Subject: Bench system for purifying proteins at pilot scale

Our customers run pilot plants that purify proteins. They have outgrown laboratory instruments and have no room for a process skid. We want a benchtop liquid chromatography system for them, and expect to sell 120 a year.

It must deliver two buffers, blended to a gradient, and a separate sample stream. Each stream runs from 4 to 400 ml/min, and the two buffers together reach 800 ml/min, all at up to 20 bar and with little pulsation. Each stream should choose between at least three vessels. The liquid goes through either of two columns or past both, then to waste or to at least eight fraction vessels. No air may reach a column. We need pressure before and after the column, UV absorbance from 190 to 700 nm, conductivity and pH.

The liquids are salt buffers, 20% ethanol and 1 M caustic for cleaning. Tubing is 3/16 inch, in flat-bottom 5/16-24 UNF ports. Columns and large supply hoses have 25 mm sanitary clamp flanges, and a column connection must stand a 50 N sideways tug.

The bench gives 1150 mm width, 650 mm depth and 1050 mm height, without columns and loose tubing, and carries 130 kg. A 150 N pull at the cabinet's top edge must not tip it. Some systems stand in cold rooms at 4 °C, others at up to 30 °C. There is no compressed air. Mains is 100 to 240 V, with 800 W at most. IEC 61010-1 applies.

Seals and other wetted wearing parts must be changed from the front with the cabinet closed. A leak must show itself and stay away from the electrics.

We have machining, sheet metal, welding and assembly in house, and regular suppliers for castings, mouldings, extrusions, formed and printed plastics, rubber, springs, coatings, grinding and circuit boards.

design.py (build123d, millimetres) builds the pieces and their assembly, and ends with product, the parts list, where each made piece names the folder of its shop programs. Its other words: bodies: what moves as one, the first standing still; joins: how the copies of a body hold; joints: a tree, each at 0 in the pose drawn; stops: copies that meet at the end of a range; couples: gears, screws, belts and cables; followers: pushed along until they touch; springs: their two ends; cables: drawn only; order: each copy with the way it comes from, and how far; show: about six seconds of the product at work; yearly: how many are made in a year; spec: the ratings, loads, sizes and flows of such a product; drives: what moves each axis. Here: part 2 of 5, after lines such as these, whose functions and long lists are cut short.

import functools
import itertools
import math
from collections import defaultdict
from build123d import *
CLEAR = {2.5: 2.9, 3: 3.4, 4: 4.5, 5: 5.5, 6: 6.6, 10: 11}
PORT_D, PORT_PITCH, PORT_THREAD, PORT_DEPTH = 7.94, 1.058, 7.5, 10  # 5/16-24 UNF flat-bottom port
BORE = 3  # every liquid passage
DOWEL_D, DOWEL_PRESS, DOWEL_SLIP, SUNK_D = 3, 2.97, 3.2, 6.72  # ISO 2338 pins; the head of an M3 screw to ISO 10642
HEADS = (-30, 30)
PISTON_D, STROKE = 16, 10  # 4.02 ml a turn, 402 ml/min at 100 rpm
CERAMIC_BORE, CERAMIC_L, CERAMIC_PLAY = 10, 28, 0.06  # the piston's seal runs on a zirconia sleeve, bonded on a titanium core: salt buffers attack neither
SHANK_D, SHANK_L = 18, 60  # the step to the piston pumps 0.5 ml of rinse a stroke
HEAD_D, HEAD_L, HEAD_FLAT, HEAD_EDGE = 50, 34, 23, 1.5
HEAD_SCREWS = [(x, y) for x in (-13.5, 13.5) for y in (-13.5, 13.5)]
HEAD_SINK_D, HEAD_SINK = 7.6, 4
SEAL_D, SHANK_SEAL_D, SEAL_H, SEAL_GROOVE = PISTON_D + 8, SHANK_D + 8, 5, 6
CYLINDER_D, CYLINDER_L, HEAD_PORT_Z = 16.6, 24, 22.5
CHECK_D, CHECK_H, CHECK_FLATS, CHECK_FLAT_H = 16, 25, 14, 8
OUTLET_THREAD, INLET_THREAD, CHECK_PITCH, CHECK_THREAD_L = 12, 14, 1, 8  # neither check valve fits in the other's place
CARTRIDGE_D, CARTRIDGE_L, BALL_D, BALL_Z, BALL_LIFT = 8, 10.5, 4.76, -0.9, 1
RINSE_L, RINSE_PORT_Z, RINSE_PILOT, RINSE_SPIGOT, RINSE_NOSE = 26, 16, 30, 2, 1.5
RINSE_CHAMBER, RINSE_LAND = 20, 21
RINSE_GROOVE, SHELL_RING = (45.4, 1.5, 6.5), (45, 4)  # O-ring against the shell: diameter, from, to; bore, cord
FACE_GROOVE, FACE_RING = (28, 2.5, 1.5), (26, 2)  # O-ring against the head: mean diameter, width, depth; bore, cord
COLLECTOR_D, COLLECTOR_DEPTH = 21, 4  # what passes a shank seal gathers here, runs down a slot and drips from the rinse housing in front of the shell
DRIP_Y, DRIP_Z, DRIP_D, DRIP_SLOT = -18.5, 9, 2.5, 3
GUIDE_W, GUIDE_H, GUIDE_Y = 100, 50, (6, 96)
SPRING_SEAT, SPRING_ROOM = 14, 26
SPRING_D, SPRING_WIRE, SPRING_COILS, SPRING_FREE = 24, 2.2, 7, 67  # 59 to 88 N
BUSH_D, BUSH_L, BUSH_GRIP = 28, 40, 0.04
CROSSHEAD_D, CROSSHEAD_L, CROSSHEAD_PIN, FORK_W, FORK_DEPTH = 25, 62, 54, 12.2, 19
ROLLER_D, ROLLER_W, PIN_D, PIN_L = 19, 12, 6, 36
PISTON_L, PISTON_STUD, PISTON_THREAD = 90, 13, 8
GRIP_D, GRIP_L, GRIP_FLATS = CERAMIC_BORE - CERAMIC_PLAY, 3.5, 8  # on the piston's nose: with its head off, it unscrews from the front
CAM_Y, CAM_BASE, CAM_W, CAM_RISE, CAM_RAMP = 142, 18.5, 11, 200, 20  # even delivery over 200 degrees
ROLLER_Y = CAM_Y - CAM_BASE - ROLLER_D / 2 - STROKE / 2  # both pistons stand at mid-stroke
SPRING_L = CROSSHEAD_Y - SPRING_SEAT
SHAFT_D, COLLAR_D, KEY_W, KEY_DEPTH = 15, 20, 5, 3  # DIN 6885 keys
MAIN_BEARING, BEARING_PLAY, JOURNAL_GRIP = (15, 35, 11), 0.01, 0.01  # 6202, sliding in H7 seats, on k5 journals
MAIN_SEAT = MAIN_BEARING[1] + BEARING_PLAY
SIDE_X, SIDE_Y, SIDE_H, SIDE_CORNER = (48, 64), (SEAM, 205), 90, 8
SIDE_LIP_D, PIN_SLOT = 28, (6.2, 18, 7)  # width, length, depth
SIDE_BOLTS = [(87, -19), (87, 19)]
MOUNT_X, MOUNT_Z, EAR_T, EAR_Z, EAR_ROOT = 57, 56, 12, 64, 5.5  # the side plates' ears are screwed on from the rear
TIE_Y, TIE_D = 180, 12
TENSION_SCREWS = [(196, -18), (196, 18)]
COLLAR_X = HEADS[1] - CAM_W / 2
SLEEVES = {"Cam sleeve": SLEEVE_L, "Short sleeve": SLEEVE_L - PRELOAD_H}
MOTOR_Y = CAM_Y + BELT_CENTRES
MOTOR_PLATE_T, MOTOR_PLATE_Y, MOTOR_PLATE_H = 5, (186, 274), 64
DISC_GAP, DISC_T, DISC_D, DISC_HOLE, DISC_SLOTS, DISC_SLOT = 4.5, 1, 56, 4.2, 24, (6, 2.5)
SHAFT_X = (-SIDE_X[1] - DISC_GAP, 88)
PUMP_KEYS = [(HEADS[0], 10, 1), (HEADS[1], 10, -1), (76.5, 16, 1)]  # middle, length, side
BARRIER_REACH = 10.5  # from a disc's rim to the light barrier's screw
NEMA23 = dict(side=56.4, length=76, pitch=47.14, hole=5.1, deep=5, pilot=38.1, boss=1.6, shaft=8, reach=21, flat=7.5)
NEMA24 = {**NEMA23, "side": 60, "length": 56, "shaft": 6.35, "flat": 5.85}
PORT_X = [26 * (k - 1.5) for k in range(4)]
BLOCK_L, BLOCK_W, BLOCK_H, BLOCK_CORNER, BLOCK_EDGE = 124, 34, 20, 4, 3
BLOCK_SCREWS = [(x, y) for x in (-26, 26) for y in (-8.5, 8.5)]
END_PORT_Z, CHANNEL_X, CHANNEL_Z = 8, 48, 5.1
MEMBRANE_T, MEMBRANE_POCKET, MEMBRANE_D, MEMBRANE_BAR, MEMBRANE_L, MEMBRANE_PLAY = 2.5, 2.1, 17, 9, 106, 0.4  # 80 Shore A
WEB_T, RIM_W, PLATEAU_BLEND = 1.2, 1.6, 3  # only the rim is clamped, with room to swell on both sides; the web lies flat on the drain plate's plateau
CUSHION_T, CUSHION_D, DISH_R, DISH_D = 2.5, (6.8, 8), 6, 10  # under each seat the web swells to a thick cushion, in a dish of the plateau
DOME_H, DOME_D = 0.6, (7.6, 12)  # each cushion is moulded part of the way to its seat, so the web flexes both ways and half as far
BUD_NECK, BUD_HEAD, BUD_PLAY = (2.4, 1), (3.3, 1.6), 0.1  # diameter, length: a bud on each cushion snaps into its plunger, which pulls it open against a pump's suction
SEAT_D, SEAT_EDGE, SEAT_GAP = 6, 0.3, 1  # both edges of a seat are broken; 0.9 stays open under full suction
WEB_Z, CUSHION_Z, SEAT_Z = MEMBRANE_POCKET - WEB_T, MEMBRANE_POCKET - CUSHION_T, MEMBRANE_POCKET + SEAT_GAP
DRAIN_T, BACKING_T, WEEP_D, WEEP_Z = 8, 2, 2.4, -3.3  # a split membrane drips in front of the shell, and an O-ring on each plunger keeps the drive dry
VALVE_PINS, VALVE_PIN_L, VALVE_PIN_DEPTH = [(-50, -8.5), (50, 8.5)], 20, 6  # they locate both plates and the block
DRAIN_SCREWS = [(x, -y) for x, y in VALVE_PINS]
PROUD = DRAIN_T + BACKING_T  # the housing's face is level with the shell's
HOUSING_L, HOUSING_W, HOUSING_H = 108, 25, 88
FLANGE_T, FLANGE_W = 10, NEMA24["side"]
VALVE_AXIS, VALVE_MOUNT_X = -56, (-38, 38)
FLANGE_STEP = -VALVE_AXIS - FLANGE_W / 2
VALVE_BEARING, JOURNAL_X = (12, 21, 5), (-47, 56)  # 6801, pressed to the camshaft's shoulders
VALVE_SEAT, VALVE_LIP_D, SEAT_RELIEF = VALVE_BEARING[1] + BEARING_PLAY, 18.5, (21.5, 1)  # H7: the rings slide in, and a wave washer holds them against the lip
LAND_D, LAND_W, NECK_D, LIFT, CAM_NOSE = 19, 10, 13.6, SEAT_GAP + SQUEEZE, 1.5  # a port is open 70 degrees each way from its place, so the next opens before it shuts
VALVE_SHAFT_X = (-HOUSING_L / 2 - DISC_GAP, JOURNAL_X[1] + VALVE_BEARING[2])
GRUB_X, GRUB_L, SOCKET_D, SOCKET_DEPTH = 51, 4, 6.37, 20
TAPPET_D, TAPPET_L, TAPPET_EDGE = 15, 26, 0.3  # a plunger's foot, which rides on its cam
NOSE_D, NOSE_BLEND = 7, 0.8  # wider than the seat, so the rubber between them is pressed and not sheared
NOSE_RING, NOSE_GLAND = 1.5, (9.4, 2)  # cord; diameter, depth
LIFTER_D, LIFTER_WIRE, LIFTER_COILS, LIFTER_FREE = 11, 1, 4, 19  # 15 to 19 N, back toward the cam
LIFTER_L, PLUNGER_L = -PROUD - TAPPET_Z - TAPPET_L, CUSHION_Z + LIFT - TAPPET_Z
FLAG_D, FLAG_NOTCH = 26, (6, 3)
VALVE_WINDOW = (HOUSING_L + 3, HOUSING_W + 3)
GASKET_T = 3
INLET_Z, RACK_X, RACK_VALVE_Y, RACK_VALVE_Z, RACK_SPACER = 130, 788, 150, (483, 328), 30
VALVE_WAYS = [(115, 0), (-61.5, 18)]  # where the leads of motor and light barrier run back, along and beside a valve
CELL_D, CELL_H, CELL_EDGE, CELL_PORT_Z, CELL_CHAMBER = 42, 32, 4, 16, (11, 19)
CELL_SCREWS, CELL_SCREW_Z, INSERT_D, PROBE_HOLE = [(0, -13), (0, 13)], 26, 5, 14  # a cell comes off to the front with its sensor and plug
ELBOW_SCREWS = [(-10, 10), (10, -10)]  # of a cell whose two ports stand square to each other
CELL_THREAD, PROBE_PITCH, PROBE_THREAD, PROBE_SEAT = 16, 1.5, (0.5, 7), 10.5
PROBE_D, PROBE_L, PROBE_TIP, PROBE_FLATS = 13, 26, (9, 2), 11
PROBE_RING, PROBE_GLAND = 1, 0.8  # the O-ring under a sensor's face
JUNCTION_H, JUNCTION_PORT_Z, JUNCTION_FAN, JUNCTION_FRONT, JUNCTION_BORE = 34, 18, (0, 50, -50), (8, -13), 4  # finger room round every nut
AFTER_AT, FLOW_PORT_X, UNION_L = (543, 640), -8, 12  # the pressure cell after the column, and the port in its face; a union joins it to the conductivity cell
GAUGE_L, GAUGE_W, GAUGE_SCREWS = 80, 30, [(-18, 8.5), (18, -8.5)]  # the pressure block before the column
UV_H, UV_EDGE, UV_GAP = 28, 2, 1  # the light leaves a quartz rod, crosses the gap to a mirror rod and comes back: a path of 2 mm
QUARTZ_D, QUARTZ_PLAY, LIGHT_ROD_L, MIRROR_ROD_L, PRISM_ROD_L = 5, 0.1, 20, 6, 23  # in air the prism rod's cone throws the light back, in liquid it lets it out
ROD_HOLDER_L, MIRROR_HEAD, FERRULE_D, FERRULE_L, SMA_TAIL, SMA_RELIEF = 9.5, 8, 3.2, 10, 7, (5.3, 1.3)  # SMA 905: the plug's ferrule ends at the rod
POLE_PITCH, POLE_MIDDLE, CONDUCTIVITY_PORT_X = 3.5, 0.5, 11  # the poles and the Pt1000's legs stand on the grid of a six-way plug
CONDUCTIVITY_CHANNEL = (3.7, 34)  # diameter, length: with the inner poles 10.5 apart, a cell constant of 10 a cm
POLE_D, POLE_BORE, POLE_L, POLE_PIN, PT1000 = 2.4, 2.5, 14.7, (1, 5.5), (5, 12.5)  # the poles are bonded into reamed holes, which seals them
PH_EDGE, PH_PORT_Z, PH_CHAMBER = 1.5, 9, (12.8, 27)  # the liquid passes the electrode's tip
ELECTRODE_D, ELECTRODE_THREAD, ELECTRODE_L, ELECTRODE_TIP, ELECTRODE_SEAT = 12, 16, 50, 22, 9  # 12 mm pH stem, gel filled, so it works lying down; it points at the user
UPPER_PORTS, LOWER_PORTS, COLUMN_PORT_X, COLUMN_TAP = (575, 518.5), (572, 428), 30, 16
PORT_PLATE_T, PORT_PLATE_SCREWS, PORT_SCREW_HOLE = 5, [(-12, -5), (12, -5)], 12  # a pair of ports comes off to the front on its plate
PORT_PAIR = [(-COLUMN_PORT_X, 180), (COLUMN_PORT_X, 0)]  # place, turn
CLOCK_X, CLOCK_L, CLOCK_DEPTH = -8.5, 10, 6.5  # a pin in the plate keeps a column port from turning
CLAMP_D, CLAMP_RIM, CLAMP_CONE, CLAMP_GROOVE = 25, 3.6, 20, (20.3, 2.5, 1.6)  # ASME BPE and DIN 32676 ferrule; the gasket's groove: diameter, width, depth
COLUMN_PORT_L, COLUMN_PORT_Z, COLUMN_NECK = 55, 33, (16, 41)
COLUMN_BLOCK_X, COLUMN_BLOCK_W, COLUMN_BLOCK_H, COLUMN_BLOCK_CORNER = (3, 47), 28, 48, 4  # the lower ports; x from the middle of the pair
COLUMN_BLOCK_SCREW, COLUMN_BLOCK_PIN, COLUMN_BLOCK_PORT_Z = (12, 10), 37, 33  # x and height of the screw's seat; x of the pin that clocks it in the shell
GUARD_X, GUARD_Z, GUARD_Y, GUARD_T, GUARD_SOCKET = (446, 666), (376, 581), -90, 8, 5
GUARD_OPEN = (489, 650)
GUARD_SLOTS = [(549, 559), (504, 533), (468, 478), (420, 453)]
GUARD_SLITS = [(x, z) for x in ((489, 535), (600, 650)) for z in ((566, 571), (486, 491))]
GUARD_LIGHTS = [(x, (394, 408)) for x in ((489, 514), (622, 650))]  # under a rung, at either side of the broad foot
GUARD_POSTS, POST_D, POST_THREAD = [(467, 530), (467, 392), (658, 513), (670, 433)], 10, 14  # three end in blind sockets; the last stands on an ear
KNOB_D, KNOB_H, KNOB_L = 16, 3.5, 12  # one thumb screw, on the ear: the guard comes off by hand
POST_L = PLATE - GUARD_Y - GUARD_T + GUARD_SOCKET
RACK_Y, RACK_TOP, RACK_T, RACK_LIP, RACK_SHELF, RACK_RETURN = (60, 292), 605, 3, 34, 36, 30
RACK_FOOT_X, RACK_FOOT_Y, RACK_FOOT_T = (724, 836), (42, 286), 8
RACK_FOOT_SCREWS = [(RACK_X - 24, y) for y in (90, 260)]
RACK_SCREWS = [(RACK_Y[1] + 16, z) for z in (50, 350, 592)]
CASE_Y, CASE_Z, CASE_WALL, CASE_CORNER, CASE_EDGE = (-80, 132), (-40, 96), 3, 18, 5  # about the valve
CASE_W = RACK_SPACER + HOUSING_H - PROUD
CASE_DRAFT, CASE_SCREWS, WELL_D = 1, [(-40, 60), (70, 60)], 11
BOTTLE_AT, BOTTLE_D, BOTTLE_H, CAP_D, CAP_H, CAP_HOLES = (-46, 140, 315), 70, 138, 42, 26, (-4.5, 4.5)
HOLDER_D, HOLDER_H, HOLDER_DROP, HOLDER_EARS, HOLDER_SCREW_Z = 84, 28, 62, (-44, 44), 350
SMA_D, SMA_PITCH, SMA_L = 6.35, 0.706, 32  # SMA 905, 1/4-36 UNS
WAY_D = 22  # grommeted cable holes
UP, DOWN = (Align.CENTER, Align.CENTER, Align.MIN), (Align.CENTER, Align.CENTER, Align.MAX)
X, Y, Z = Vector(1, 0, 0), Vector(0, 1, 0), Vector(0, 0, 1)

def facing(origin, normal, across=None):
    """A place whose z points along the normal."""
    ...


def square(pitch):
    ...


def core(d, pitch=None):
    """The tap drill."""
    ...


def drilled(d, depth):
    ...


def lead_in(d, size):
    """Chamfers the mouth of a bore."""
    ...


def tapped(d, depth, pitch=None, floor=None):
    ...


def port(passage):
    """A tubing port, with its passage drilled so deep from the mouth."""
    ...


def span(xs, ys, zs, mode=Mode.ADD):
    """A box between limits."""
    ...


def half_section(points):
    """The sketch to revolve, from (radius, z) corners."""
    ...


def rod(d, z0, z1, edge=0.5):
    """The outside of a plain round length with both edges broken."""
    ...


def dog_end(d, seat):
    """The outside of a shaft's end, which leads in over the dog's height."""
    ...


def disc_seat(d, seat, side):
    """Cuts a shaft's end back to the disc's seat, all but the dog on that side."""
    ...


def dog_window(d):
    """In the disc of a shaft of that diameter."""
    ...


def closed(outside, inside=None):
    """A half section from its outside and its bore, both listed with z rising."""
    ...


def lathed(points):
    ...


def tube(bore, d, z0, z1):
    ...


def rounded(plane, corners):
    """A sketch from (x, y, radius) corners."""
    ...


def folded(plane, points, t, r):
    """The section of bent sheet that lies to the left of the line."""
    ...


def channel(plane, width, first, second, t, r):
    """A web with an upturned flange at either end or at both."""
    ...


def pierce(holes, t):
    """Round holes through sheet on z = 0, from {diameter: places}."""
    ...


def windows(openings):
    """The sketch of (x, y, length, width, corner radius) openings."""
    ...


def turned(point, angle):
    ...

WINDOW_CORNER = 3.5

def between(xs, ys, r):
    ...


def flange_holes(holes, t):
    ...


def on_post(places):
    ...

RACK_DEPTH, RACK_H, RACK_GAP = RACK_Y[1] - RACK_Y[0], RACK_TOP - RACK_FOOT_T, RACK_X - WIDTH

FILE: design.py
RACK_HOLES = {CLEAR[6]: on_post([(RACK_VALVE_Y + m, z) for z in RACK_VALVE_Z for m in VALVE_MOUNT_X]),
              WAY_D: on_post([(RACK_VALVE_Y + a, z + b) for z in RACK_VALVE_Z for a, b in VALVE_WAYS])}
RACK_TAPS = {3: on_post([(RACK_VALVE_Y + a, z + b) for z in RACK_VALVE_Z for a, b in CASE_SCREWS])}
RACK_LIP_HOLES = [*(((*place, RACK_GAP), Z, CLEAR[4]) for place in on_post(RACK_SCREWS)),
                  *(((on_post([(y, 0)])[0][0], -RACK_H / 2, RACK_X - x), -Y, CLEAR[6]) for x, y in RACK_FOOT_SCREWS)]
RACK_FOOT_OUTLINE = (sum(RACK_FOOT_X) / 2, sum(RACK_FOOT_Y) / 2, RACK_FOOT_X[1] - RACK_FOOT_X[0], RACK_FOOT_Y[1] - RACK_FOOT_Y[0], 6)


def make_rack_post():
    bend, half = 2 * RACK_T, RACK_DEPTH / 2
    line = [(RACK_T - half - RACK_RETURN, RACK_GAP - RACK_T), (-half, RACK_GAP - RACK_T), (-half, 0), (half, 0), (half, RACK_LIP)]
    with BuildPart() as post:
        extrude(folded(Plane.XZ.offset(RACK_H / 2 - bend), line, RACK_T, RACK_T), RACK_H - bend, dir=Y)
        extrude(channel(Plane.YZ, RACK_H, RACK_SHELF, 0, RACK_T, RACK_T), half - bend, both=True)
        pierce({**RACK_HOLES, **RACK_TAPS}, RACK_T)
        flange_holes(RACK_LIP_HOLES, RACK_T)
    return post.part


def make_rack_foot():
    with BuildPart() as foot:
        extrude(windows([RACK_FOOT_OUTLINE]), RACK_FOOT_T)
        pierce({6: RACK_FOOT_SCREWS}, RACK_FOOT_T)
    return foot.part


def make_valve_case():
    """x along the valve, y up, z out from the post."""
    lean = math.tan(math.radians(CASE_DRAFT))
    with BuildPart() as case:
        for wall, mode in ((0, Mode.ADD), (CASE_WALL, Mode.SUBTRACT)):
            with BuildPart(mode=mode) as body:
                with BuildSketch():
                    with Locations((sum(CASE_Y) / 2, sum(CASE_Z) / 2)):
                        Rectangle(CASE_Y[1] - CASE_Y[0] - 2 * wall, CASE_Z[1] - CASE_Z[0] - 2 * wall)
                extrude(amount=CASE_W - wall, taper=CASE_DRAFT)
                for side, radius in ((-1, CASE_CORNER), (0, CASE_EDGE + 2)):
                    fillet(body.edges().filter_by(Axis.X).group_by(Axis.Z)[-1].sort_by(Axis.Y)[side], radius - wall)
                ends = body.faces().sort_by(Axis.X)
                fillet([e for e in ends[0].edges() + ends[-1].edges() if e.center().Z > 1], CASE_EDGE - wall)
        for wall, floor, root, mode in ((CASE_WALL, 0, CASE_W - CASE_WALL, Mode.ADD), (0, CASE_WALL, CASE_WALL, Mode.SUBTRACT)):  # a well down to each screw
            with Locations(*[(x, y, floor) for x, y in CASE_SCREWS]):
                Cone(WELL_D / 2 + wall, WELL_D / 2 + wall + lean * (CASE_W - floor), CASE_W - floor, align=UP, mode=mode)
            fillet([e for e in case.edges().filter_by(GeomType.CIRCLE) if e.is_closed and abs(e.arc_center.Z - root) < 0.01], CASE_WALL / 3)
        pierce({CLEAR[3]: CASE_SCREWS}, CASE_WALL)
        extrude(Pos(0, 0, CASE_W) * windows([(0, 0, *VALVE_WINDOW, WINDOW_CORNER)]), -CASE_WALL, mode=Mode.SUBTRACT)
    return case.part


def make_bottle_holder():
    """About the middle of the bottle's foot."""
    wall, back = 3, -BOTTLE_AT[0]
    ear = HOLDER_SCREW_Z - BOTTLE_AT[2]
    with BuildPart() as holder:
        r, room = HOLDER_D / 2, BOTTLE_D / 2 + 0.5
        revolve(half_section([(r - 14, -HOLDER_DROP), (r - 11, -HOLDER_DROP), (r, -12), (r, 4), (r + 3, 6), (r + 3, 10), (room + wall, 12), (room + wall, HOLDER_H), (room + 1, HOLDER_H),
                              (room, HOLDER_H - 1), (room, 0), (0, 0), (0, -wall), (r - wall, -wall), (r - wall, -12)]), Axis.Z)
        span((r - 2, back), (-14, 14), (-12, 10))
        extrude(Plane.YZ.offset(back) * windows([(0, (ear - 22) / 2, 2 * HOLDER_EARS[1] + 18, ear + 42, 6)]), -4)
        flange_holes([((back, y, ear), X, CLEAR[4]) for y in HOLDER_EARS], 4)
    return holder.part


# ---------------------------------------------------------------- guard of the column valves: x and y as the shell's, its back on z = 0
GUARD_OUTLINE = between(GUARD_X, GUARD_Z, 3)
GUARD_WINDOWS = [between(xs, zs, 2.2) for xs, zs in [(GUARD_OPEN, zs) for zs in GUARD_SLOTS] + GUARD_SLITS + GUARD_LIGHTS]


def guard_outline():
    with BuildSketch() as outline:
        add(windows([GUARD_OUTLINE]))
        with Locations(GUARD_POSTS[-1]):
            Circle(KNOB_D / 2)
        fillet(outline.vertices().sort_by_distance((*GUARD_POSTS[-1], 0)).filter_by(lambda v: abs(v.X - GUARD_X[1]) < 0.01)[:2], 4)
    return outline.sketch


def make_guard():
    with BuildPart() as guard:
        extrude(guard_outline(), GUARD_T)
        extrude(windows(GUARD_WINDOWS), GUARD_T, mode=Mode.SUBTRACT)
        pierce({POST_D + 0.3: GUARD_POSTS}, GUARD_SOCKET)
        pierce({CLEAR[4]: GUARD_POSTS[-1:]}, GUARD_T)
    return guard.part


def make_guard_post():
    with BuildPart() as post:
        revolve(closed(rod(POST_D, 0, POST_L)), Axis.Z)
        with Locations(facing(Z * POST_L, Z), facing((0, 0, 0), -Z)):
            tapped(4, POST_THREAD)
    return post.part


# ================================================================ pump
GUIDE_L = GUIDE_Y[1] - GUIDE_Y[0]
GUIDE_SIDE_TAPS = [((s * GUIDE_W / 2, z, GUIDE_Y[0] - y), X * s) for s in (-1, 1) for y, z in SIDE_BOLTS]
GUIDE_HEAD_TAPS = [(head + x, y) for head in HEADS for x, y in HEAD_SCREWS]
GUIDE_BORES = [(BUSH_D, BUSH_L), (SPRING_ROOM, GUIDE_Y[1] - SPRING_SEAT), (SHANK_D + 1, GUIDE_L)]


def make_guide_block():
    """Its front face lies on z = 0."""
    with BuildPart() as block:
        Box(GUIDE_W, GUIDE_H, GUIDE_L, align=DOWN)
        with Locations(*[facing((x, 0, -GUIDE_L), -Z) for x in HEADS]):
            for d, depth in GUIDE_BORES:
                drilled(d, depth)
            Cone(BUSH_D / 2, BUSH_D / 2 + 0.5, 0.5, align=DOWN, mode=Mode.SUBTRACT)
        with Locations(*[(x, 0) for x in HEADS]):
            drilled(RINSE_PILOT + 0.1, RINSE_SPIGOT)
            drilled(COLLECTOR_D, COLLECTOR_DEPTH)
        with BuildSketch():
            with Locations(*[(x, DRIP_Y / 2) for x in HEADS]):
                SlotCenterToCenter(-DRIP_Y, DRIP_SLOT, rotation=90)
        extrude(amount=-COLLECTOR_DEPTH, mode=Mode.SUBTRACT)
        with Locations(*GUIDE_HEAD_TAPS):
            tapped(4, 12)
        with Locations(*[facing(*hole) for hole in GUIDE_SIDE_TAPS]):
            tapped(6, 13)
    return block.part


# Side plate: x to the rear from the camshaft, its inner face on z = 0
SIDE_T, SIDE_STEP = SIDE_X[1] - SIDE_X[0], GUIDE_W / 2 - SIDE_X[0]
SIDE_FRONT, SIDE_BACK, SIDE_SHOULDER = SIDE_Y[0] - CAM_Y, SIDE_Y[1] - CAM_Y, GUIDE_Y[1] - CAM_Y
SIDE_HALF = [(SIDE_BACK, SIDE_H / 2, SIDE_CORNER), (SIDE_FRONT + EAR_T, SIDE_H / 2, EAR_ROOT), (SIDE_FRONT + EAR_T, EAR_Z, 2), (SIDE_FRONT, EAR_Z, 0)]
SIDE_OUTLINE = SIDE_HALF + [(x, -y, r) for x, y, r in SIDE_HALF[::-1]]
SEAT_DEPTH = SIDE_STEP + MAIN_BEARING[2]
BARRIER_R = DISC_D / 2 + BARRIER_REACH
SIDE_HOLES = {CLEAR[6]: [(y - CAM_Y, z) for y, z in SIDE_BOLTS], CLEAR[5]: [(TIE_Y - CAM_Y, 0)]}
SIDE_TAPS = {5: [(y - CAM_Y, z) for y, z in TENSION_SCREWS], 3: [(0, -BARRIER_R), (0, BARRIER_R)]}
EAR_HOLES = [((SIDE_FRONT, s * MOUNT_Z, SIDE_X[0] - MOUNT_X), -X, CLEAR[6]) for s in (-1, 1)]


def make_side_plate():
    with BuildPart() as plate:
        extrude(rounded(Plane.XY, SIDE_OUTLINE), SIDE_T, dir=-Z)
        span((SIDE_FRONT, SIDE_SHOULDER), (-SIDE_H, SIDE_H), (-SIDE_STEP, 0), Mode.SUBTRACT)
        drilled(MAIN_SEAT, SEAT_DEPTH)
        drilled(SIDE_LIP_D, SIDE_T)
        Cone(MAIN_SEAT / 2, MAIN_SEAT / 2 + 0.5, 0.5, align=DOWN, mode=Mode.SUBTRACT)
        with BuildSketch():
            with Locations((ROLLER_Y - CAM_Y, 0)):
                SlotOverall(PIN_SLOT[1], PIN_SLOT[0])
        extrude(amount=-PIN_SLOT[2], mode=Mode.SUBTRACT)
        for d, places in {**SIDE_HOLES, **SIDE_TAPS}.items():
            with Locations(*places):
                drilled(d, SIDE_T)
        flange_holes(EAR_HOLES, EAR_T)
    return plate.part


TIE_OUTSIDE = rod(TIE_D, -SIDE_X[0], SIDE_X[0])


def make_tie_bar():
    with BuildPart() as bar:
        revolve(closed(TIE_OUTSIDE), Axis.Z)
        with Locations(facing(Z * SIDE_X[0], Z), facing(-Z * SIDE_X[0], -Z)):
            tapped(5, 12)
    return bar.part


MOTOR_PLATE_OUTLINE = between([y - MOTOR_Y for y in MOTOR_PLATE_Y], (-MOTOR_PLATE_H / 2, MOTOR_PLATE_H / 2), 4)
MOTOR_PLATE_SLOTS = [(y - MOTOR_Y, z, 9.5, CLEAR[5], 2.7) for y, z in TENSION_SCREWS]
MOTOR_PLATE_HOLES = {NEMA23["pilot"] + 0.3: [(0, 0)]}


def make_motor_plate():
    with BuildPart() as plate:
        extrude(windows([MOTOR_PLATE_OUTLINE]), MOTOR_PLATE_T)
        extrude(windows(MOTOR_PLATE_SLOTS), MOTOR_PLATE_T, mode=Mode.SUBTRACT)
        pierce({**MOTOR_PLATE_HOLES, 5: square(NEMA23["pitch"])}, MOTOR_PLATE_T)
    return plate.part


SHAFT_GROUND = SHAFT_D + JOURNAL_GRIP
SHAFT_OUTSIDE = [*dog_end(SHAFT_GROUND, SHAFT_X[0]), (SHAFT_GROUND / 2, -COLLAR_X), *rod(COLLAR_D, -COLLAR_X, COLLAR_X), (SHAFT_GROUND / 2, COLLAR_X), *rod(SHAFT_GROUND, *SHAFT_X)[2:]]


def make_pump_shaft():
    with BuildPart() as shaft:
        revolve(closed(SHAFT_OUTSIDE), Axis.Z)
        for z, length, side in PUMP_KEYS:
            with BuildSketch(Plane(origin=(side * (SHAFT_D / 2 - KEY_DEPTH), 0, z), x_dir=Z, z_dir=X * side)):
                SlotOverall(length, KEY_W)
            extrude(amount=KEY_W, mode=Mode.SUBTRACT)
        disc_seat(SHAFT_D, SHAFT_X[0], -1)
    return shaft.part


def cam_lift(angle):
    """The piston's way and its rate a degree: an even delivery between two ramps, then a harmonic return."""
    rate = STROKE / (CAM_RISE - CAM_RAMP)
    if angle < CAM_RAMP:
        return rate * angle ** 2 / (2 * CAM_RAMP), rate * angle / CAM_RAMP
    if angle < CAM_RISE - CAM_RAMP:
        return rate * (angle - CAM_RAMP / 2), rate
    if angle < CAM_RISE:
        return STROKE - rate * (CAM_RISE - angle) ** 2 / (2 * CAM_RAMP), rate * (CAM_RISE - angle) / CAM_RAMP
    step = math.pi / (360 - CAM_RISE)
    return STROKE / 2 * (1 + math.cos(step * (angle - CAM_RISE))), -STROKE / 2 * step * math.sin(step * (angle - CAM_RISE))


def cam_point(angle):
    """Where the roller touches. Mid-delivery lies on +y."""
    lift, rate = cam_lift(angle % 360)
    reach = CAM_BASE + ROLLER_D / 2 + lift
    lean = math.atan(math.degrees(rate) / reach)
    return turned((reach - ROLLER_D / 2 * math.cos(lean), -ROLLER_D / 2 * math.sin(lean)), 90 + CAM_RISE / 2 - angle)


CAM_ARCS = [[cam_point(a + k * CAM_RAMP / 4) for k in range(3)] for a in range(0, 360, CAM_RAMP // 2)]
CAM_BORE, CAM_KEYWAY = SHAFT_GROUND + 0.02, SHAFT_D / 2 + 2.3


def make_pump_cam():
    with BuildPart() as cam:
        with BuildSketch():
            with BuildLine():
                for arc in CAM_ARCS:
                    ThreePointArc(*arc)
            make_face()
            Circle(CAM_BORE / 2, mode=Mode.SUBTRACT)
            Rectangle(CAM_KEYWAY, KEY_W, align=(Align.MIN, Align.CENTER), mode=Mode.SUBTRACT)
        extrude(amount=CAM_W / 2, both=True)
    return cam.part


SLEEVE_BORE, SLEEVE_EDGE = SHAFT_D + 0.2, 0.3


def shaft_sleeve(length):
    with BuildPart() as sleeve:
        revolve(closed(rod(COLLAR_D, 0, length, SLEEVE_EDGE), [(SLEEVE_BORE / 2, 0), (SLEEVE_BORE / 2, length)]), Axis.Z)
    return sleeve.part


def make_cam_sleeve():
    return shaft_sleeve(SLEEVES["Cam sleeve"])


def make_short_sleeve():
    return shaft_sleeve(SLEEVES["Short sleeve"])


CROSSHEAD_GROUND, PIN_HOLE = CROSSHEAD_D - 0.04, PIN_D - 0.02
CROSSHEAD_OUTSIDE = rod(CROSSHEAD_GROUND, 0, CROSSHEAD_L, 1)


def make_crosshead():
    with BuildPart() as head:
        revolve(closed(CROSSHEAD_OUTSIDE), Axis.Z)
        span((-FORK_W / 2, FORK_W / 2), (-CROSSHEAD_D, CROSSHEAD_D), (CROSSHEAD_L - FORK_DEPTH, CROSSHEAD_L), Mode.SUBTRACT)
        with Locations(facing((CROSSHEAD_D / 2, 0, CROSSHEAD_PIN), X)):
            drilled(PIN_HOLE, CROSSHEAD_D)
        with Locations(facing((0, 0, 0), -Z)):
            tapped(PISTON_THREAD, PISTON_STUD + 2)
    return head.part


PISTON_RELIEF, SEAL_LEAD, CERAMIC_Z = (6.2, 2.5), 2.5, PISTON_L - CERAMIC_L
PISTON_OUTSIDE = [*rod(PISTON_THREAD, -PISTON_STUD, -PISTON_RELIEF[1], 1)[:2], (PISTON_THREAD / 2, -PISTON_RELIEF[1]), (PISTON_RELIEF[0] / 2, -PISTON_RELIEF[1]), (PISTON_RELIEF[0] / 2, 0),
                  *rod(SHANK_D, 0, SHANK_L)[:2], (SHANK_D / 2, SHANK_L), (PISTON_D / 2, CERAMIC_Z), (GRIP_D / 2, CERAMIC_Z), *rod(GRIP_D, 0, PISTON_L + GRIP_L)[2:]]


def make_piston():
    with BuildPart() as piston:
        revolve(closed(PISTON_OUTSIDE), Axis.Z)
        for s in (-1, 1):
            span((s * GRIP_FLATS / 2, s * GRIP_D), (-GRIP_D, GRIP_D), (PISTON_L, PISTON_L + GRIP_L), Mode.SUBTRACT)
    return piston.part


def make_ceramic_sleeve():
    """As it sits on its piston."""
    outside = [(PISTON_D / 2, CERAMIC_Z), (PISTON_D / 2, PISTON_L - SEAL_LEAD), (PISTON_D / 2 - 0.9, PISTON_L)]
    return lathed(outside + [(CERAMIC_BORE / 2, PISTON_L), (CERAMIC_BORE / 2, CERAMIC_Z + 0.5), (CERAMIC_BORE / 2 + 0.5, CERAMIC_Z)])


def make_return_spring():
    return tube(SPRING_D - 2 * SPRING_WIRE, SPRING_D, 0, SPRING_L)


RINSE_TOP, RINSE_SEAL = RINSE_L + RINSE_NOSE, SEAL_GROOVE - RINSE_SPIGOT
RINSE_OUTSIDE = [*rod(RINSE_PILOT, -RINSE_SPIGOT, 0, 0.3)[:2], (RINSE_PILOT / 2, 0), *rod(HEAD_D, 0, RINSE_L), (SEAL_D / 2 - 0.05, RINSE_L), *rod(SEAL_D - 0.1, 0, RINSE_TOP, 0.3)[2:]]
RINSE_INSIDE = [(SHANK_SEAL_D / 2 + 0.5, -RINSE_SPIGOT), (SHANK_SEAL_D / 2, 1 - RINSE_SPIGOT), (SHANK_SEAL_D / 2, RINSE_SEAL), (RINSE_CHAMBER / 2, RINSE_SEAL), (RINSE_CHAMBER / 2, RINSE_LAND),
                (PISTON_D / 2 + 0.1, RINSE_LAND), (PISTON_D / 2 + 0.1, RINSE_TOP)]
RINSE_PORTS = [((0, s * HEAD_D / 2, RINSE_PORT_Z), Y * s) for s in (1, -1)]
DRIP_HOLE, DRIP_REACH, DRIP_DEPTH = ((0, -HEAD_D / 2, DRIP_Z), -Y, DRIP_D), HEAD_D / 2 + DRIP_Y, DRIP_Z + DRIP_D / 2


def ring_groove(d, z0, z1, outer):
    revolve(half_section([(d / 2, z0), (outer, z0), (outer, z1), (d / 2, z1)]), Axis.Z, mode=Mode.SUBTRACT)


def make_rinse_housing():
    with BuildPart() as housing:
        revolve(closed(RINSE_OUTSIDE, RINSE_INSIDE), Axis.Z)
        ring_groove(*RINSE_GROOVE, HEAD_D)
        mean, width, depth = FACE_GROOVE
        ring_groove(mean - width, RINSE_L - depth, RINSE_L, (mean + width) / 2)
        pierce({CLEAR[4]: HEAD_SCREWS}, RINSE_L)
        pierce({DRIP_SLOT: [(0, DRIP_Y)]}, DRIP_DEPTH)
        flange_holes([DRIP_HOLE], DRIP_REACH)
        with Locations(*[facing(*p) for p in RINSE_PORTS]):
            port(HEAD_D / 2 - PISTON_D / 2)
    return housing.part


HEAD_SEAL = SEAL_GROOVE + RINSE_NOSE
HEAD_OUTSIDE = rod(HEAD_D, 0, HEAD_L)[:2] + rod(HEAD_D, 0, HEAD_L, HEAD_EDGE)[2:]
HEAD_INSIDE = [(SEAL_D / 2 + 0.5, 0), (SEAL_D / 2, 1), (SEAL_D / 2, HEAD_SEAL), (CYLINDER_D / 2, HEAD_SEAL), (CYLINDER_D / 2, CYLINDER_L)]
HEAD_PORTS = [((0, s * HEAD_FLAT, HEAD_PORT_Z), Y * s, d) for s, d in ((1, OUTLET_THREAD), (-1, INLET_THREAD))]


def make_pump_head():
    with BuildPart() as head:
        revolve(half_section(HEAD_OUTSIDE + [(0, HEAD_L), (0, CYLINDER_L)] + HEAD_INSIDE[::-1]), Axis.Z)
        span((-HEAD_D, HEAD_D), (-HEAD_FLAT, HEAD_FLAT), (0, HEAD_L), Mode.INTERSECT)
        with Locations(*[(x, y, HEAD_L) for x, y in HEAD_SCREWS]):
            drilled(CLEAR[4], HEAD_L)
            drilled(HEAD_SINK_D, HEAD_SINK)
        for mouth, normal, d in HEAD_PORTS:
            with Locations(facing(mouth, normal)):
                tapped(d, CHECK_THREAD_L, CHECK_PITCH, CARTRIDGE_L)
                drilled(BORE, HEAD_FLAT - PISTON_D / 4)
    return head.part


CHECK_TIP, CHECK_SHOULDER, CHECK_RELIEF = 1 - CHECK_THREAD_L, 2, 1.4
CARTRIDGE_SEAT = CARTRIDGE_D - 0.06  # pressed in, each the right way up for its housing
CHECK_INSIDE = [(CARTRIDGE_SEAT / 2 + 0.3, CHECK_TIP), (CARTRIDGE_SEAT / 2, CHECK_TIP + 0.8), (CARTRIDGE_SEAT / 2, 0)]


def check_outside(thread):
    relief = (thread - CHECK_RELIEF) / 2
    return [*rod(thread, CHECK_TIP, 0, 0.8)[:2], (thread / 2, 0), (relief, 0), (relief, CHECK_SHOULDER),
            *rod(CHECK_D, CHECK_SHOULDER, CHECK_H, 0.3)[:2], *rod(CHECK_D, CHECK_SHOULDER, CHECK_H, 0.8)[2:]]


def check_housing(thread):
    """z = 0 is the head's flat; the cartridge bears on the floor there."""
    with BuildPart() as housing:
        revolve(half_section(check_outside(thread) + [(0, CHECK_H), (0, 0)] + CHECK_INSIDE[::-1]), Axis.Z)
        for s in (-1, 1):
            span((s * CHECK_FLATS / 2, s * CHECK_D), (-CHECK_D, CHECK_D), (CHECK_H - CHECK_FLAT_H, CHECK_H), Mode.SUBTRACT)
        with Locations((0, 0, CHECK_H)):
            port(CHECK_H)
    return housing.part


def make_check_housing():
    return check_housing(OUTLET_THREAD)


def make_inlet_housing():
    return check_housing(INLET_THREAD)


DISC_WINDOWS = [(DISC_D / 2 - 2 - DISC_SLOT[0] / 2, 360 / DISC_SLOTS * k) for k in range(DISC_SLOTS - 1)]  # the missing slot marks the turn


def make_encoder_disc():
    with BuildPart() as disc:
        with BuildSketch():
            Circle(DISC_D / 2)
            Circle(DISC_HOLE / 2, mode=Mode.SUBTRACT)
            add(windows([dog_window(SHAFT_D)]), mode=Mode.SUBTRACT)
            with Locations(*[Location(turned((r, 0), a), a) for r, a in DISC_WINDOWS]):
                RectangleRounded(*DISC_SLOT, 0.5, mode=Mode.SUBTRACT)
        extrude(amount=DISC_T)
    return disc.part


# ================================================================ membrane valve
HOUSING_END, FLANGE_END = HOUSING_L / 2, HOUSING_L / 2 + FLANGE_T
BARRIER_Z = VALVE_AXIS - FLAG_D / 2 - BARRIER_REACH
TAPPET_DEPTH, SEAT_LENGTH = -PROUD - VALVE_AXIS - 4, FLANGE_END - JOURNAL_X[0] + VALVE_BEARING[2]
PILOT_DEPTH, BLOCK_TAP, DRAIN_TAP = NEMA24["boss"] + 0.5, 12, 8

def make_valve_housing():
    with BuildPart() as housing:
        span((-HOUSING_END, HOUSING_END), (-HOUSING_W / 2, HOUSING_W / 2), (-HOUSING_H, -PROUD))
        span((HOUSING_END, FLANGE_END), (-FLANGE_W / 2, FLANGE_W / 2), (-HOUSING_H, -FLANGE_STEP))
        with Locations(facing((FLANGE_END, 0, VALVE_AXIS), X, Y)):
            drilled(VALVE_LIP_D, HOUSING_L + FLANGE_T)
            drilled(VALVE_SEAT, SEAT_LENGTH)
            drilled(NEMA24["pilot"] + 0.1, PILOT_DEPTH)
            with Locations((0, 0, SEAT_RELIEF[1] - SEAT_LENGTH)):
                drilled(*SEAT_RELIEF)
            with Locations((0, 0, -PILOT_DEPTH)):
                lead_in(VALVE_SEAT, 0.5)
            with Locations(*square(NEMA24["pitch"])):
                drilled(5, FLANGE_T)
        with Locations((0, 0, -PROUD)):
            with Locations(*[(x, 0) for x in PORT_X]):
                drilled(TAPPET_D, TAPPET_DEPTH)
                lead_in(TAPPET_D, 0.5)
            with Locations(*BLOCK_SCREWS):
                tapped(4, BLOCK_TAP)
            with Locations(*DRAIN_SCREWS):
                tapped(3, DRAIN_TAP)
            with Locations(*VALVE_PINS):
                drilled(DOWEL_PRESS, VALVE_PIN_DEPTH + 1)
        with Locations(*[facing((x, 0, -HOUSING_H), -Z) for x in VALVE_MOUNT_X]):
            tapped(6, 14)
        with Locations(facing((GRUB_X, 0, -HOUSING_H), -Z)):
            drilled(5, HOUSING_H + VALVE_AXIS)
        with Locations(facing((-HOUSING_END, 0, BARRIER_Z), -X)):
            tapped(3, 7)
    return housing.part


LANDS = [corner for x in PORT_X for corner in ((NECK_D / 2, x - LAND_W / 2), (LAND_D / 2, x - LAND_W / 2), (LAND_D / 2, x + LAND_W / 2), (NECK_D / 2, x + LAND_W / 2))]
JOURNAL_D = VALVE_BEARING[0] + JOURNAL_GRIP
VALVE_SHAFT_OUTSIDE = [*dog_end(JOURNAL_D, VALVE_SHAFT_X[0]), (JOURNAL_D / 2, JOURNAL_X[0]), (NECK_D / 2, JOURNAL_X[0]), *LANDS,
                       (NECK_D / 2, JOURNAL_X[1]), (JOURNAL_D / 2, JOURNAL_X[1]), *rod(JOURNAL_D, *VALVE_SHAFT_X)[2:]]
GRUB_TAP = ((-NECK_D / 2, 0, GRUB_X), -X)
OPEN = {1: 0, 2: 90, 3: 180, 4: -90}  # where a valve's camshaft opens each port; at a plugged port the valve is shut


def valve_cam():
    """The low half of a cam, from nose to nose: arcs of three points, with a straight flank from each to the next."""
    base, reach = LAND_D / 2 - LIFT, LAND_D / 2 - CAM_NOSE
    dwell = math.degrees(math.asin((base - CAM_NOSE) / reach))
    nose = [(x, y + reach) for angle in (dwell, (dwell + 90) / 2, 90) for x, y in [turned((CAM_NOSE, 0), angle)]]
    return [[(x, -y) for x, y in nose[::-1]], [turned((base, 0), angle) for angle in (-dwell, 0, dwell)], nose]


def valve_cam_outline():
    arcs = valve_cam()
    with BuildSketch() as outline:
        with BuildLine():
            for arc in [*arcs, [(0, LAND_D / 2), (-LAND_D / 2, 0), (0, -LAND_D / 2)]]:
                ThreePointArc(*arc)
            for before, after in zip(arcs, arcs[1:]):
                Line(before[-1], after[0])
        make_face()
    return outline.sketch


def make_valve_camshaft():
    with BuildPart() as shaft:
        revolve(closed([corner for corner in VALVE_SHAFT_OUTSIDE if corner not in LANDS]), Axis.Z)
        for z, angle in zip(PORT_X, OPEN.values()):
            extrude(Pos(0, 0, z) * Rot(0, 0, -angle) * valve_cam_outline(), LAND_W / 2, both=True)
        with Locations((0, 0, VALVE_SHAFT_X[1])):
            drilled(SOCKET_D, SOCKET_DEPTH)
        with Locations(facing(*GRUB_TAP)):
            drilled(3, NECK_D / 2)
        disc_seat(VALVE_BEARING[0], VALVE_SHAFT_X[0], 1)
    return shaft.part


TAPPET_GROUND = TAPPET_D - 0.05
PLUNGER_OUTSIDE = [*rod(TAPPET_GROUND, 0, TAPPET_L, TAPPET_EDGE), (NOSE_D / 2, TAPPET_L), *rod(NOSE_D, 0, PLUNGER_L)[2:]]
BUD_MOUTH, BUD_LIP = BUD_NECK[0] + BUD_PLAY, BUD_NECK[1] - BUD_PLAY
BUD_ROOM_D, BUD_ROOM_L = BUD_HEAD[0] + 2 * BUD_PLAY, 2


def make_plunger():
    with BuildPart() as plunger:
        revolve(closed(PLUNGER_OUTSIDE), Axis.Z)
        fillet([e for e in plunger.edges().filter_by(GeomType.CIRCLE) if abs(2 * e.radius - NOSE_D) < 0.01 and e.center().Z < PLUNGER_L - 1], NOSE_BLEND)
        with Locations((0, 0, PLUNGER_L)):
            drilled(BUD_MOUTH, BUD_LIP)
            lead_in(BUD_MOUTH, 0.2)
        with Locations((0, 0, PLUNGER_L - BUD_LIP)):
            drilled(BUD_ROOM_D, BUD_ROOM_L)
    return plunger.part


def make_plunger_spring():
    return tube(LIFTER_D - 2 * LIFTER_WIRE, LIFTER_D, 0, LIFTER_L)


def make_open_plunger_spring():
    """The same spring, as long as it stands at an open port."""
    return tube(LIFTER_D - 2 * LIFTER_WIRE, LIFTER_D, 0, LIFTER_L + LIFT)


SEATS = [(x, 0) for x in PORT_X]
BLOCK_OUTLINE, BACKING_OUTLINE = (0, 0, BLOCK_L, BLOCK_W, BLOCK_CORNER), (0, 0, HOUSING_L, HOUSING_W, 1)
STACK_HOLES = {CLEAR[4]: BLOCK_SCREWS, CLEAR[3]: DRAIN_SCREWS, DOWEL_SLIP: VALVE_PINS}
BACKING_HOLES, DRAIN_HOLES = {NOSE_D + 0.6: SEATS, **STACK_HOLES}, {NOSE_D + 0.2: SEATS, **STACK_HOLES}
WEEPS = [((x, -BLOCK_W / 2, WEEP_Z), -Y, WEEP_D) for x in PORT_X]


def make_backing_plate():
    with BuildPart() as plate:
        extrude(windows([BACKING_OUTLINE]), BACKING_T)
        pierce(BACKING_HOLES, BACKING_T)
    return plate.part


def membrane_outline(play, blend=0):
    with BuildSketch() as outline:
        SlotOverall(MEMBRANE_L + 2 * play, MEMBRANE_BAR + 2 * play)
        with Locations(*SEATS):
            Circle(MEMBRANE_D / 2 + play)
        if blend:
            fillet([v for v in outline.vertices() if abs(v.Y) > 1 and abs(v.X) < (MEMBRANE_L - MEMBRANE_BAR) / 2 - 0.1], blend)
    return outline.sketch


def plateau_outline():
    return membrane_outline(-RIM_W - MEMBRANE_PLAY, PLATEAU_BLEND)


DISH_DEPTH = DISH_R - math.sqrt(DISH_R ** 2 - DISH_D ** 2 / 4)


def make_drain_plate():
    """The membrane's rim is clamped on z = 0."""
    with BuildPart() as plate:
        extrude(windows([BLOCK_OUTLINE]), -DRAIN_T)
        extrude(plateau_outline(), WEB_Z)
        with Locations(*[(x, y, WEB_Z - DISH_DEPTH) for x, y in SEATS]):
            Sphere(DISH_R, align=UP, mode=Mode.SUBTRACT)
        for d, places in DRAIN_HOLES.items():
            with Locations(*[(x, y, WEB_Z) for x, y in places]):
                drilled(d, WEB_Z + DRAIN_T)
        with Locations(*DRAIN_SCREWS):
            lead_in(CLEAR[3], (SUNK_D - CLEAR[3]) / 2)
        with Locations(*[facing((x, y, -DRAIN_T), -Z) for x, y in SEATS]):
            drilled(*NOSE_GLAND)
        flange_holes(WEEPS, BLOCK_W / 2)
    return plate.part


NECK_Z = CUSHION_Z + DOME_H
BUD_Z = NECK_Z - BUD_NECK[1]
CUSHION_OUTSIDE = [*rod(BUD_HEAD[0], BUD_Z - BUD_HEAD[1], BUD_Z, 0.7)[:2], (BUD_HEAD[0] / 2, BUD_Z), (BUD_NECK[0] / 2, BUD_Z), (BUD_NECK[0] / 2, NECK_Z),
                   (CUSHION_D[0] / 2, NECK_Z), (CUSHION_D[1] / 2, WEB_Z + DOME_H), (DOME_D[1] / 2, WEB_Z), (DOME_D[1] / 2, MEMBRANE_POCKET), (DOME_D[0] / 2, MEMBRANE_POCKET + DOME_H)]


def make_membrane():
    """As moulded, between open and shut. Its wet face lies on the floor of the block's pocket."""
    cushion = lathed([(0, CUSHION_OUTSIDE[0][1]), *CUSHION_OUTSIDE, (0, CUSHION_OUTSIDE[-1][1])])
    with BuildPart() as membrane:
        extrude(Pos(0, 0, MEMBRANE_POCKET) * membrane_outline(0), -MEMBRANE_T)
        extrude(Pos(0, 0, WEB_Z) * membrane_outline(-RIM_W, PLATEAU_BLEND - MEMBRANE_PLAY), -MEMBRANE_T, mode=Mode.SUBTRACT)
        pierce({DOME_D[1]: SEATS}, MEMBRANE_POCKET)
        with Locations(*SEATS):
            add(cushion)
    return membrane.part


VALVE_PORTS = [((x, 0, BLOCK_H), Z) for x in PORT_X] + [((s * BLOCK_L / 2, 0, END_PORT_Z), X * s) for s in (-1, 1)]
RING_R = (SEAT_D + BORE) / 2
END_PASSAGE = BLOCK_L / 2 - CHANNEL_X + BORE / 2
BLOCK_PIN_DEPTH = VALVE_PIN_L - VALVE_PIN_DEPTH - PROUD + 1


def make_valve_block():
    with BuildPart() as block:
        extrude(windows([BLOCK_OUTLINE]), BLOCK_H)
        chamfer(block.faces().sort_by(Axis.Z)[-1].edges(), BLOCK_EDGE)
        extrude(membrane_outline(MEMBRANE_PLAY), MEMBRANE_POCKET, mode=Mode.SUBTRACT)
        with BuildSketch():  # the common channel sweeps round every seat
            SlotCenterToCenter(2 * CHANNEL_X, BORE)
            with Locations(*[(x, 0) for x in PORT_X]):
                Circle(RING_R + BORE / 2)
        extrude(amount=CHANNEL_Z, mode=Mode.SUBTRACT)
        with Locations(*[(x, 0, CHANNEL_Z) for x in PORT_X]):
            Cylinder(SEAT_D / 2, CHANNEL_Z - SEAT_Z, align=DOWN)
        for k, hole in enumerate(VALVE_PORTS):
            with Locations(facing(*hole)):
                port(BLOCK_H if k < len(PORT_X) else END_PASSAGE)
        chamfer([e for e in block.edges() if abs(e.center().Z - SEAT_Z) < 0.01 and e.geom_type == GeomType.CIRCLE], SEAT_EDGE)
        pierce({BORE: [(-CHANNEL_X, 0), (CHANNEL_X, 0)]}, END_PORT_Z + BORE / 2)
        pierce({CLEAR[4]: BLOCK_SCREWS}, BLOCK_H)
        pierce({DOWEL_SLIP: VALVE_PINS}, BLOCK_PIN_DEPTH)
    return block.part


GASKET_OUTLINE, GASKET_WINDOW = (0, 0, BLOCK_L, BLOCK_W + 1, BLOCK_CORNER), (0, 0, HOUSING_L + 1, HOUSING_W + 1, 1)


def make_valve_gasket():
    with BuildPart() as gasket:
        extrude(windows([GASKET_OUTLINE]), GASKET_T)
        extrude(windows([GASKET_WINDOW]), GASKET_T, mode=Mode.SUBTRACT)
    return gasket.part


FLAG_WINDOWS = [(FLAG_D / 2 - 1.5 - FLAG_NOTCH[0] / 2, 0, *FLAG_NOTCH, 0.5), dog_window(VALVE_BEARING[0])]


def make_home_flag():
    with BuildPart() as flag:
        Cylinder(FLAG_D / 2, DISC_T, align=UP)
        extrude(windows(FLAG_WINDOWS), DISC_T, mode=Mode.SUBTRACT)
        pierce({DISC_HOLE: [(0, 0)]}, DISC_T)
    return flag.part


# ================================================================ cells, mixer and air trap: the cells' and the mixer's face against the shell lies on z = 0, the trap's on y = TRAP_BACK
def capped(d, h, edge):
    return rod(d, 0, h)[:2] + rod(d, 0, h, edge)[2:]


BACK = facing((0, 0, 0), -Z)
CELL_GLAND = (CELL_CHAMBER[0] + 2 * PROBE_RING, PROBE_SEAT + PROBE_GLAND)  # the O-ring's room, round the chamber's mouth
CELL_OUTSIDE, CELL_PASSAGE = capped(CELL_D, CELL_H, CELL_EDGE), CELL_D / 2 - 3


def rim_ports(z, *ways):
    return [(way * CELL_D / 2 + Z * z, way) for way in ways]


def sensor_seat(depth=CELL_CHAMBER[1]):
    """Thread, seat, the O-ring's room and the chamber."""
    tapped(CELL_THREAD, PROBE_THREAD[1] + 1, PROBE_PITCH, PROBE_SEAT)
    drilled(*CELL_GLAND)
    drilled(CELL_CHAMBER[0], depth)


def sunk_holes(places, height):
    with Locations(*[(x, y, height) for x, y in places]):
        drilled(CLEAR[4], height)
        drilled(HEAD_SINK_D, height - CELL_SCREW_Z)


def ports(holes, passage):
    with Locations(*[facing(*hole) for hole in holes]):
        port(passage)


def cell_body(outside, screws=CELL_SCREWS):
    """With the sensor's seat behind, and two sunk screw holes."""
    with BuildPart() as cell:
        revolve(closed(outside), Axis.Z)
        with Locations(BACK):
            sensor_seat()
        sunk_holes(screws, outside[-1][1])
    return cell.part


JUNCTION_OUTSIDE = capped(CELL_D, JUNCTION_H, 1.5)
JUNCTION_RIM = rim_ports(JUNCTION_PORT_Z, *(Vector(turned((1, 0), angle)) for angle in JUNCTION_FAN))
JUNCTION_FACE = [((x, 0, JUNCTION_H), Z) for x in JUNCTION_FRONT]
JUNCTION_DROP, JUNCTION_RUN = JUNCTION_H - JUNCTION_PORT_Z, CELL_D / 2 - JUNCTION_FRONT[-1] + BORE / 2


def make_junction_cell():
    with BuildPart() as cell:
        add(cell_body(JUNCTION_OUTSIDE))
        ports(JUNCTION_RIM, CELL_PASSAGE)
        ports(JUNCTION_FACE, JUNCTION_DROP)
        with Locations(facing(*JUNCTION_RIM[0])):
            drilled(JUNCTION_BORE, JUNCTION_RUN)
    return cell.part


FLOW_PORTS = [*rim_ports(CELL_PORT_Z, X), ((FLOW_PORT_X, 0, CELL_H), Z)]
FACE_DROP, FLOW_RUN = CELL_H - CELL_PORT_Z, CELL_D / 2 - FLOW_PORT_X + BORE / 2


def make_flow_cell():
    """The liquid comes in at the rim, sweeps the pressure sensor's face and leaves at the front."""
    with BuildPart() as cell:
        add(cell_body(CELL_OUTSIDE))
        ports(FLOW_PORTS, FACE_DROP)
        with Locations(facing(*FLOW_PORTS[0])):
            drilled(JUNCTION_BORE, FLOW_RUN)
    return cell.part


GAUGE_OUTLINE, GAUGE_RUN = (0, 0, GAUGE_L, GAUGE_W, BLOCK_CORNER), (GAUGE_L - CELL_CHAMBER[0]) / 2 + 1
GAUGE_PORTS = [((s * GAUGE_L / 2, 0, CELL_PORT_Z), X * s) for s in (-1, 1)]


def make_pressure_block():
    with BuildPart() as block:
        extrude(windows([GAUGE_OUTLINE]), CELL_H)
        chamfer(block.faces().sort_by(Axis.Z)[-1].edges(), 1)
        with Locations(BACK):
            sensor_seat()
        sunk_holes(GAUGE_SCREWS, CELL_H)
        with Locations(*[facing(*hole) for hole in GAUGE_PORTS]):
            tapped(PORT_D, PORT_THREAD, PORT_PITCH, PORT_DEPTH)
            drilled(JUNCTION_BORE, GAUGE_RUN)
    return block.part


AIR_PORTS = rim_ports(CELL_PORT_Z, X, Y)


def make_air_cell():
    with BuildPart() as cell:
        add(cell_body(CELL_OUTSIDE, ELBOW_SCREWS))
        ports(AIR_PORTS, CELL_PASSAGE)
    return cell.part


UV_OUTSIDE, UV_PORTS, UV_FRONT = capped(CELL_D, UV_H, UV_EDGE), rim_ports(UV_H / 2, X, Y), facing(Z * UV_H, -Z)


def make_uv_cell():
    """A seat from either side: the rod holder's behind, the mirror plug's in front."""
    with BuildPart() as cell:
        add(cell_body(UV_OUTSIDE, ELBOW_SCREWS))
        with Locations((0, 0, UV_H)):
            sensor_seat(UV_H / 2)
        ports(UV_PORTS, CELL_PASSAGE)
    return cell.part


PROBE_NOSE_D, PROBE_END = core(CELL_THREAD, PROBE_PITCH) - 0.2, PROBE_SEAT + PROBE_TIP[1]
PROBE_NOSE = [(PROBE_D / 2, PROBE_THREAD[0]), (CELL_THREAD / 2, PROBE_THREAD[0]), (CELL_THREAD / 2, PROBE_THREAD[1] - 0.8), (PROBE_NOSE_D / 2, PROBE_THREAD[1]),
              (PROBE_NOSE_D / 2, PROBE_SEAT), (PROBE_TIP[0] / 2, PROBE_SEAT), *rod(PROBE_TIP[0], 0, PROBE_END, 0.3)[2:]]
QUARTZ_END, QUARTZ_BORE = (UV_H - UV_GAP) / 2, QUARTZ_D + QUARTZ_PLAY
LIGHT_ROD_Z, MIRROR_ROD_Z, TAIL_END = QUARTZ_END - LIGHT_ROD_L, QUARTZ_END - MIRROR_ROD_L, -ROD_HOLDER_L - SMA_TAIL
ROD_HOLDER_OUTSIDE = [*rod(SMA_D, TAIL_END, 0)[:2], (SMA_D / 2, -ROD_HOLDER_L - SMA_RELIEF[1]), (SMA_RELIEF[0] / 2, -ROD_HOLDER_L - SMA_RELIEF[1]), (SMA_RELIEF[0] / 2, -ROD_HOLDER_L),
                      *rod(PROBE_D, -ROD_HOLDER_L, 0)[:2], *PROBE_NOSE]
MIRROR_PLUG_OUTSIDE = [*rod(PROBE_D, -MIRROR_HEAD, 0)[:2], *PROBE_NOSE]
PROBE_HEXAGON_Z = -2


def probe_hexagon():
    with BuildSketch() as outline:
        RegularPolygon(PROBE_FLATS / 2, 6, major_radius=False)
    return outline.sketch


def quartz_holder(outside, floor):
    """It is screwed home on a cell's seat, and the pressure holds its rod on the floor of the bore; z = 0 is the cell's face."""
    with BuildPart() as holder:
        revolve(closed(outside), Axis.Z)
        with BuildSketch(Plane.XY.offset(PROBE_HEXAGON_Z)):
            Circle(PROBE_D)
            add(probe_hexagon(), mode=Mode.SUBTRACT)
        extrude(amount=outside[0][1], mode=Mode.SUBTRACT)
        with Locations((0, 0, PROBE_END)):
            drilled(QUARTZ_BORE, PROBE_END - floor)
    return holder.part


def make_rod_holder():
    with BuildPart() as holder:
        add(quartz_holder(ROD_HOLDER_OUTSIDE, LIGHT_ROD_Z))
        drilled(FERRULE_D, -TAIL_END)
    return holder.part


def make_mirror_plug():
    return quartz_holder(MIRROR_PLUG_OUTSIDE, MIRROR_ROD_Z)


CONDUCTIVITY_PORTS = [((CONDUCTIVITY_PORT_X, 0, CELL_H), Z), *rim_ports(CELL_PORT_Z, -X)]
POLE_GRID = [(POLE_MIDDLE + POLE_PITCH * (k - 2.5), 0) for k in range(6)]
POLES, PT1000_BORE = POLE_GRID[:2] + POLE_GRID[4:], PT1000[0] + QUARTZ_PLAY


def make_conductivity_cell():
    """Four poles end in the wall of a straight channel; the Pt1000 lies in a blind hole between the inner two."""
    with BuildPart() as cell:
        revolve(closed(CELL_OUTSIDE), Axis.Z)
        sunk_holes(CELL_SCREWS, CELL_H)
        ports(CONDUCTIVITY_PORTS, FACE_DROP)
        with Locations(facing(*CONDUCTIVITY_PORTS[1])):
            drilled(*CONDUCTIVITY_CHANNEL)
        pierce({POLE_BORE: POLES}, CELL_PORT_Z)
        pierce({PT1000_BORE: [(POLE_MIDDLE, 0)]}, PT1000[1])
    return cell.part


POLE_OUTSIDE = [*rod(POLE_PIN[0], -POLE_PIN[1], 0, 0.2)[:2], (POLE_PIN[0] / 2, 0), (POLE_D / 2, 0), *rod(POLE_D, 0, POLE_L, 0.2)[2:]]


def make_cell_pole():
    """It is bonded in with its shoulder flush with the cell's back."""
    with BuildPart() as pole:
        revolve(closed(POLE_OUTSIDE), Axis.Z)
    return pole.part


PH_OUTSIDE, PH_PORTS = capped(CELL_D, CELL_H, PH_EDGE), rim_ports(PH_PORT_Z, Y, X)
ELECTRODE_TAP = (ELECTRODE_THREAD, 7, 1, ELECTRODE_SEAT)


def make_ph_cell():
    with BuildPart() as cell:
        revolve(closed(PH_OUTSIDE), Axis.Z)
        sunk_holes(ELBOW_SCREWS, CELL_H)
        with Locations((0, 0, CELL_H)):
            tapped(*ELECTRODE_TAP)
            drilled(*PH_CHAMBER)
        ports(PH_PORTS, CELL_PASSAGE)
    return cell.part


def ferrule_back(neck, face):
    """From the neck up the cone that a sanitary clamp wedges on."""
    rim = face - CLAMP_RIM
    return [(neck / 2, rim - (CLAMP_D - neck) / 2 * math.tan(math.radians(CLAMP_CONE))), (CLAMP_D / 2, rim)]


def gasket_groove(face):
    d, width, depth = CLAMP_GROOVE
    with BuildSketch(Plane.XZ) as section:
        with Locations((d / 2, face)):
            SlotOverall(2 * depth, width, rotation=90)
    revolve(section.sketch, Axis.Z, mode=Mode.SUBTRACT)


COLUMN_BAR = rod(CLAMP_D, 0, COLUMN_PORT_L, 0.3)
COLUMN_OUTSIDE = [*COLUMN_BAR[:2], (CLAMP_D / 2, COLUMN_NECK[1]), (COLUMN_NECK[0] / 2, COLUMN_NECK[1]), *ferrule_back(COLUMN_NECK[0], COLUMN_PORT_L), *COLUMN_BAR[2:]]
COLUMN_SOCKET = ((CLAMP_D / 2, 0, COLUMN_PORT_Z), X)
COLUMN_PASSAGE = COLUMN_PORT_L - COLUMN_PORT_Z + BORE / 2


def make_column_port():
    with BuildPart() as elbow:
        revolve(closed(COLUMN_OUTSIDE), Axis.Z)
        gasket_groove(COLUMN_PORT_L)
        with Locations(BACK):
            tapped(6, COLUMN_TAP)
        pierce({DOWEL_PRESS: [(CLOCK_X, 0)]}, CLOCK_DEPTH + 1)
        with Locations((0, 0, COLUMN_PORT_L)):
            drilled(BORE, COLUMN_PASSAGE)
        with Locations(facing(*COLUMN_SOCKET)):
            port(CLAMP_D / 2 + BORE / 2)
    return elbow.part


PORT_PLATE_HOLES = {CLEAR[6]: [(x, 0) for x, _ in PORT_PAIR], CLEAR[5]: PORT_PLATE_SCREWS}
PORT_PLATE_PINS = [(x + turned((CLOCK_X, 0), turn)[0], 0) for x, turn in PORT_PAIR]


def port_plate_outline():
    with BuildSketch() as outline:
        SlotCenterToCenter(2 * COLUMN_PORT_X, CLAMP_D)
    return outline.sketch


def make_port_plate():
    with BuildPart() as plate:
        extrude(port_plate_outline(), PORT_PLATE_T)
        pierce({**PORT_PLATE_HOLES, DOWEL_SLIP: PORT_PLATE_PINS}, PORT_PLATE_T)
    return plate.part


COLUMN_BLOCK_OUTLINE = between(COLUMN_BLOCK_X, (-COLUMN_BLOCK_W / 2, COLUMN_BLOCK_W / 2), COLUMN_BLOCK_CORNER)
COLUMN_BLOCK_PORTS = [((COLUMN_PORT_X, 0, COLUMN_BLOCK_H), Z), ((COLUMN_BLOCK_X[1], 0, COLUMN_BLOCK_PORT_Z), X)]
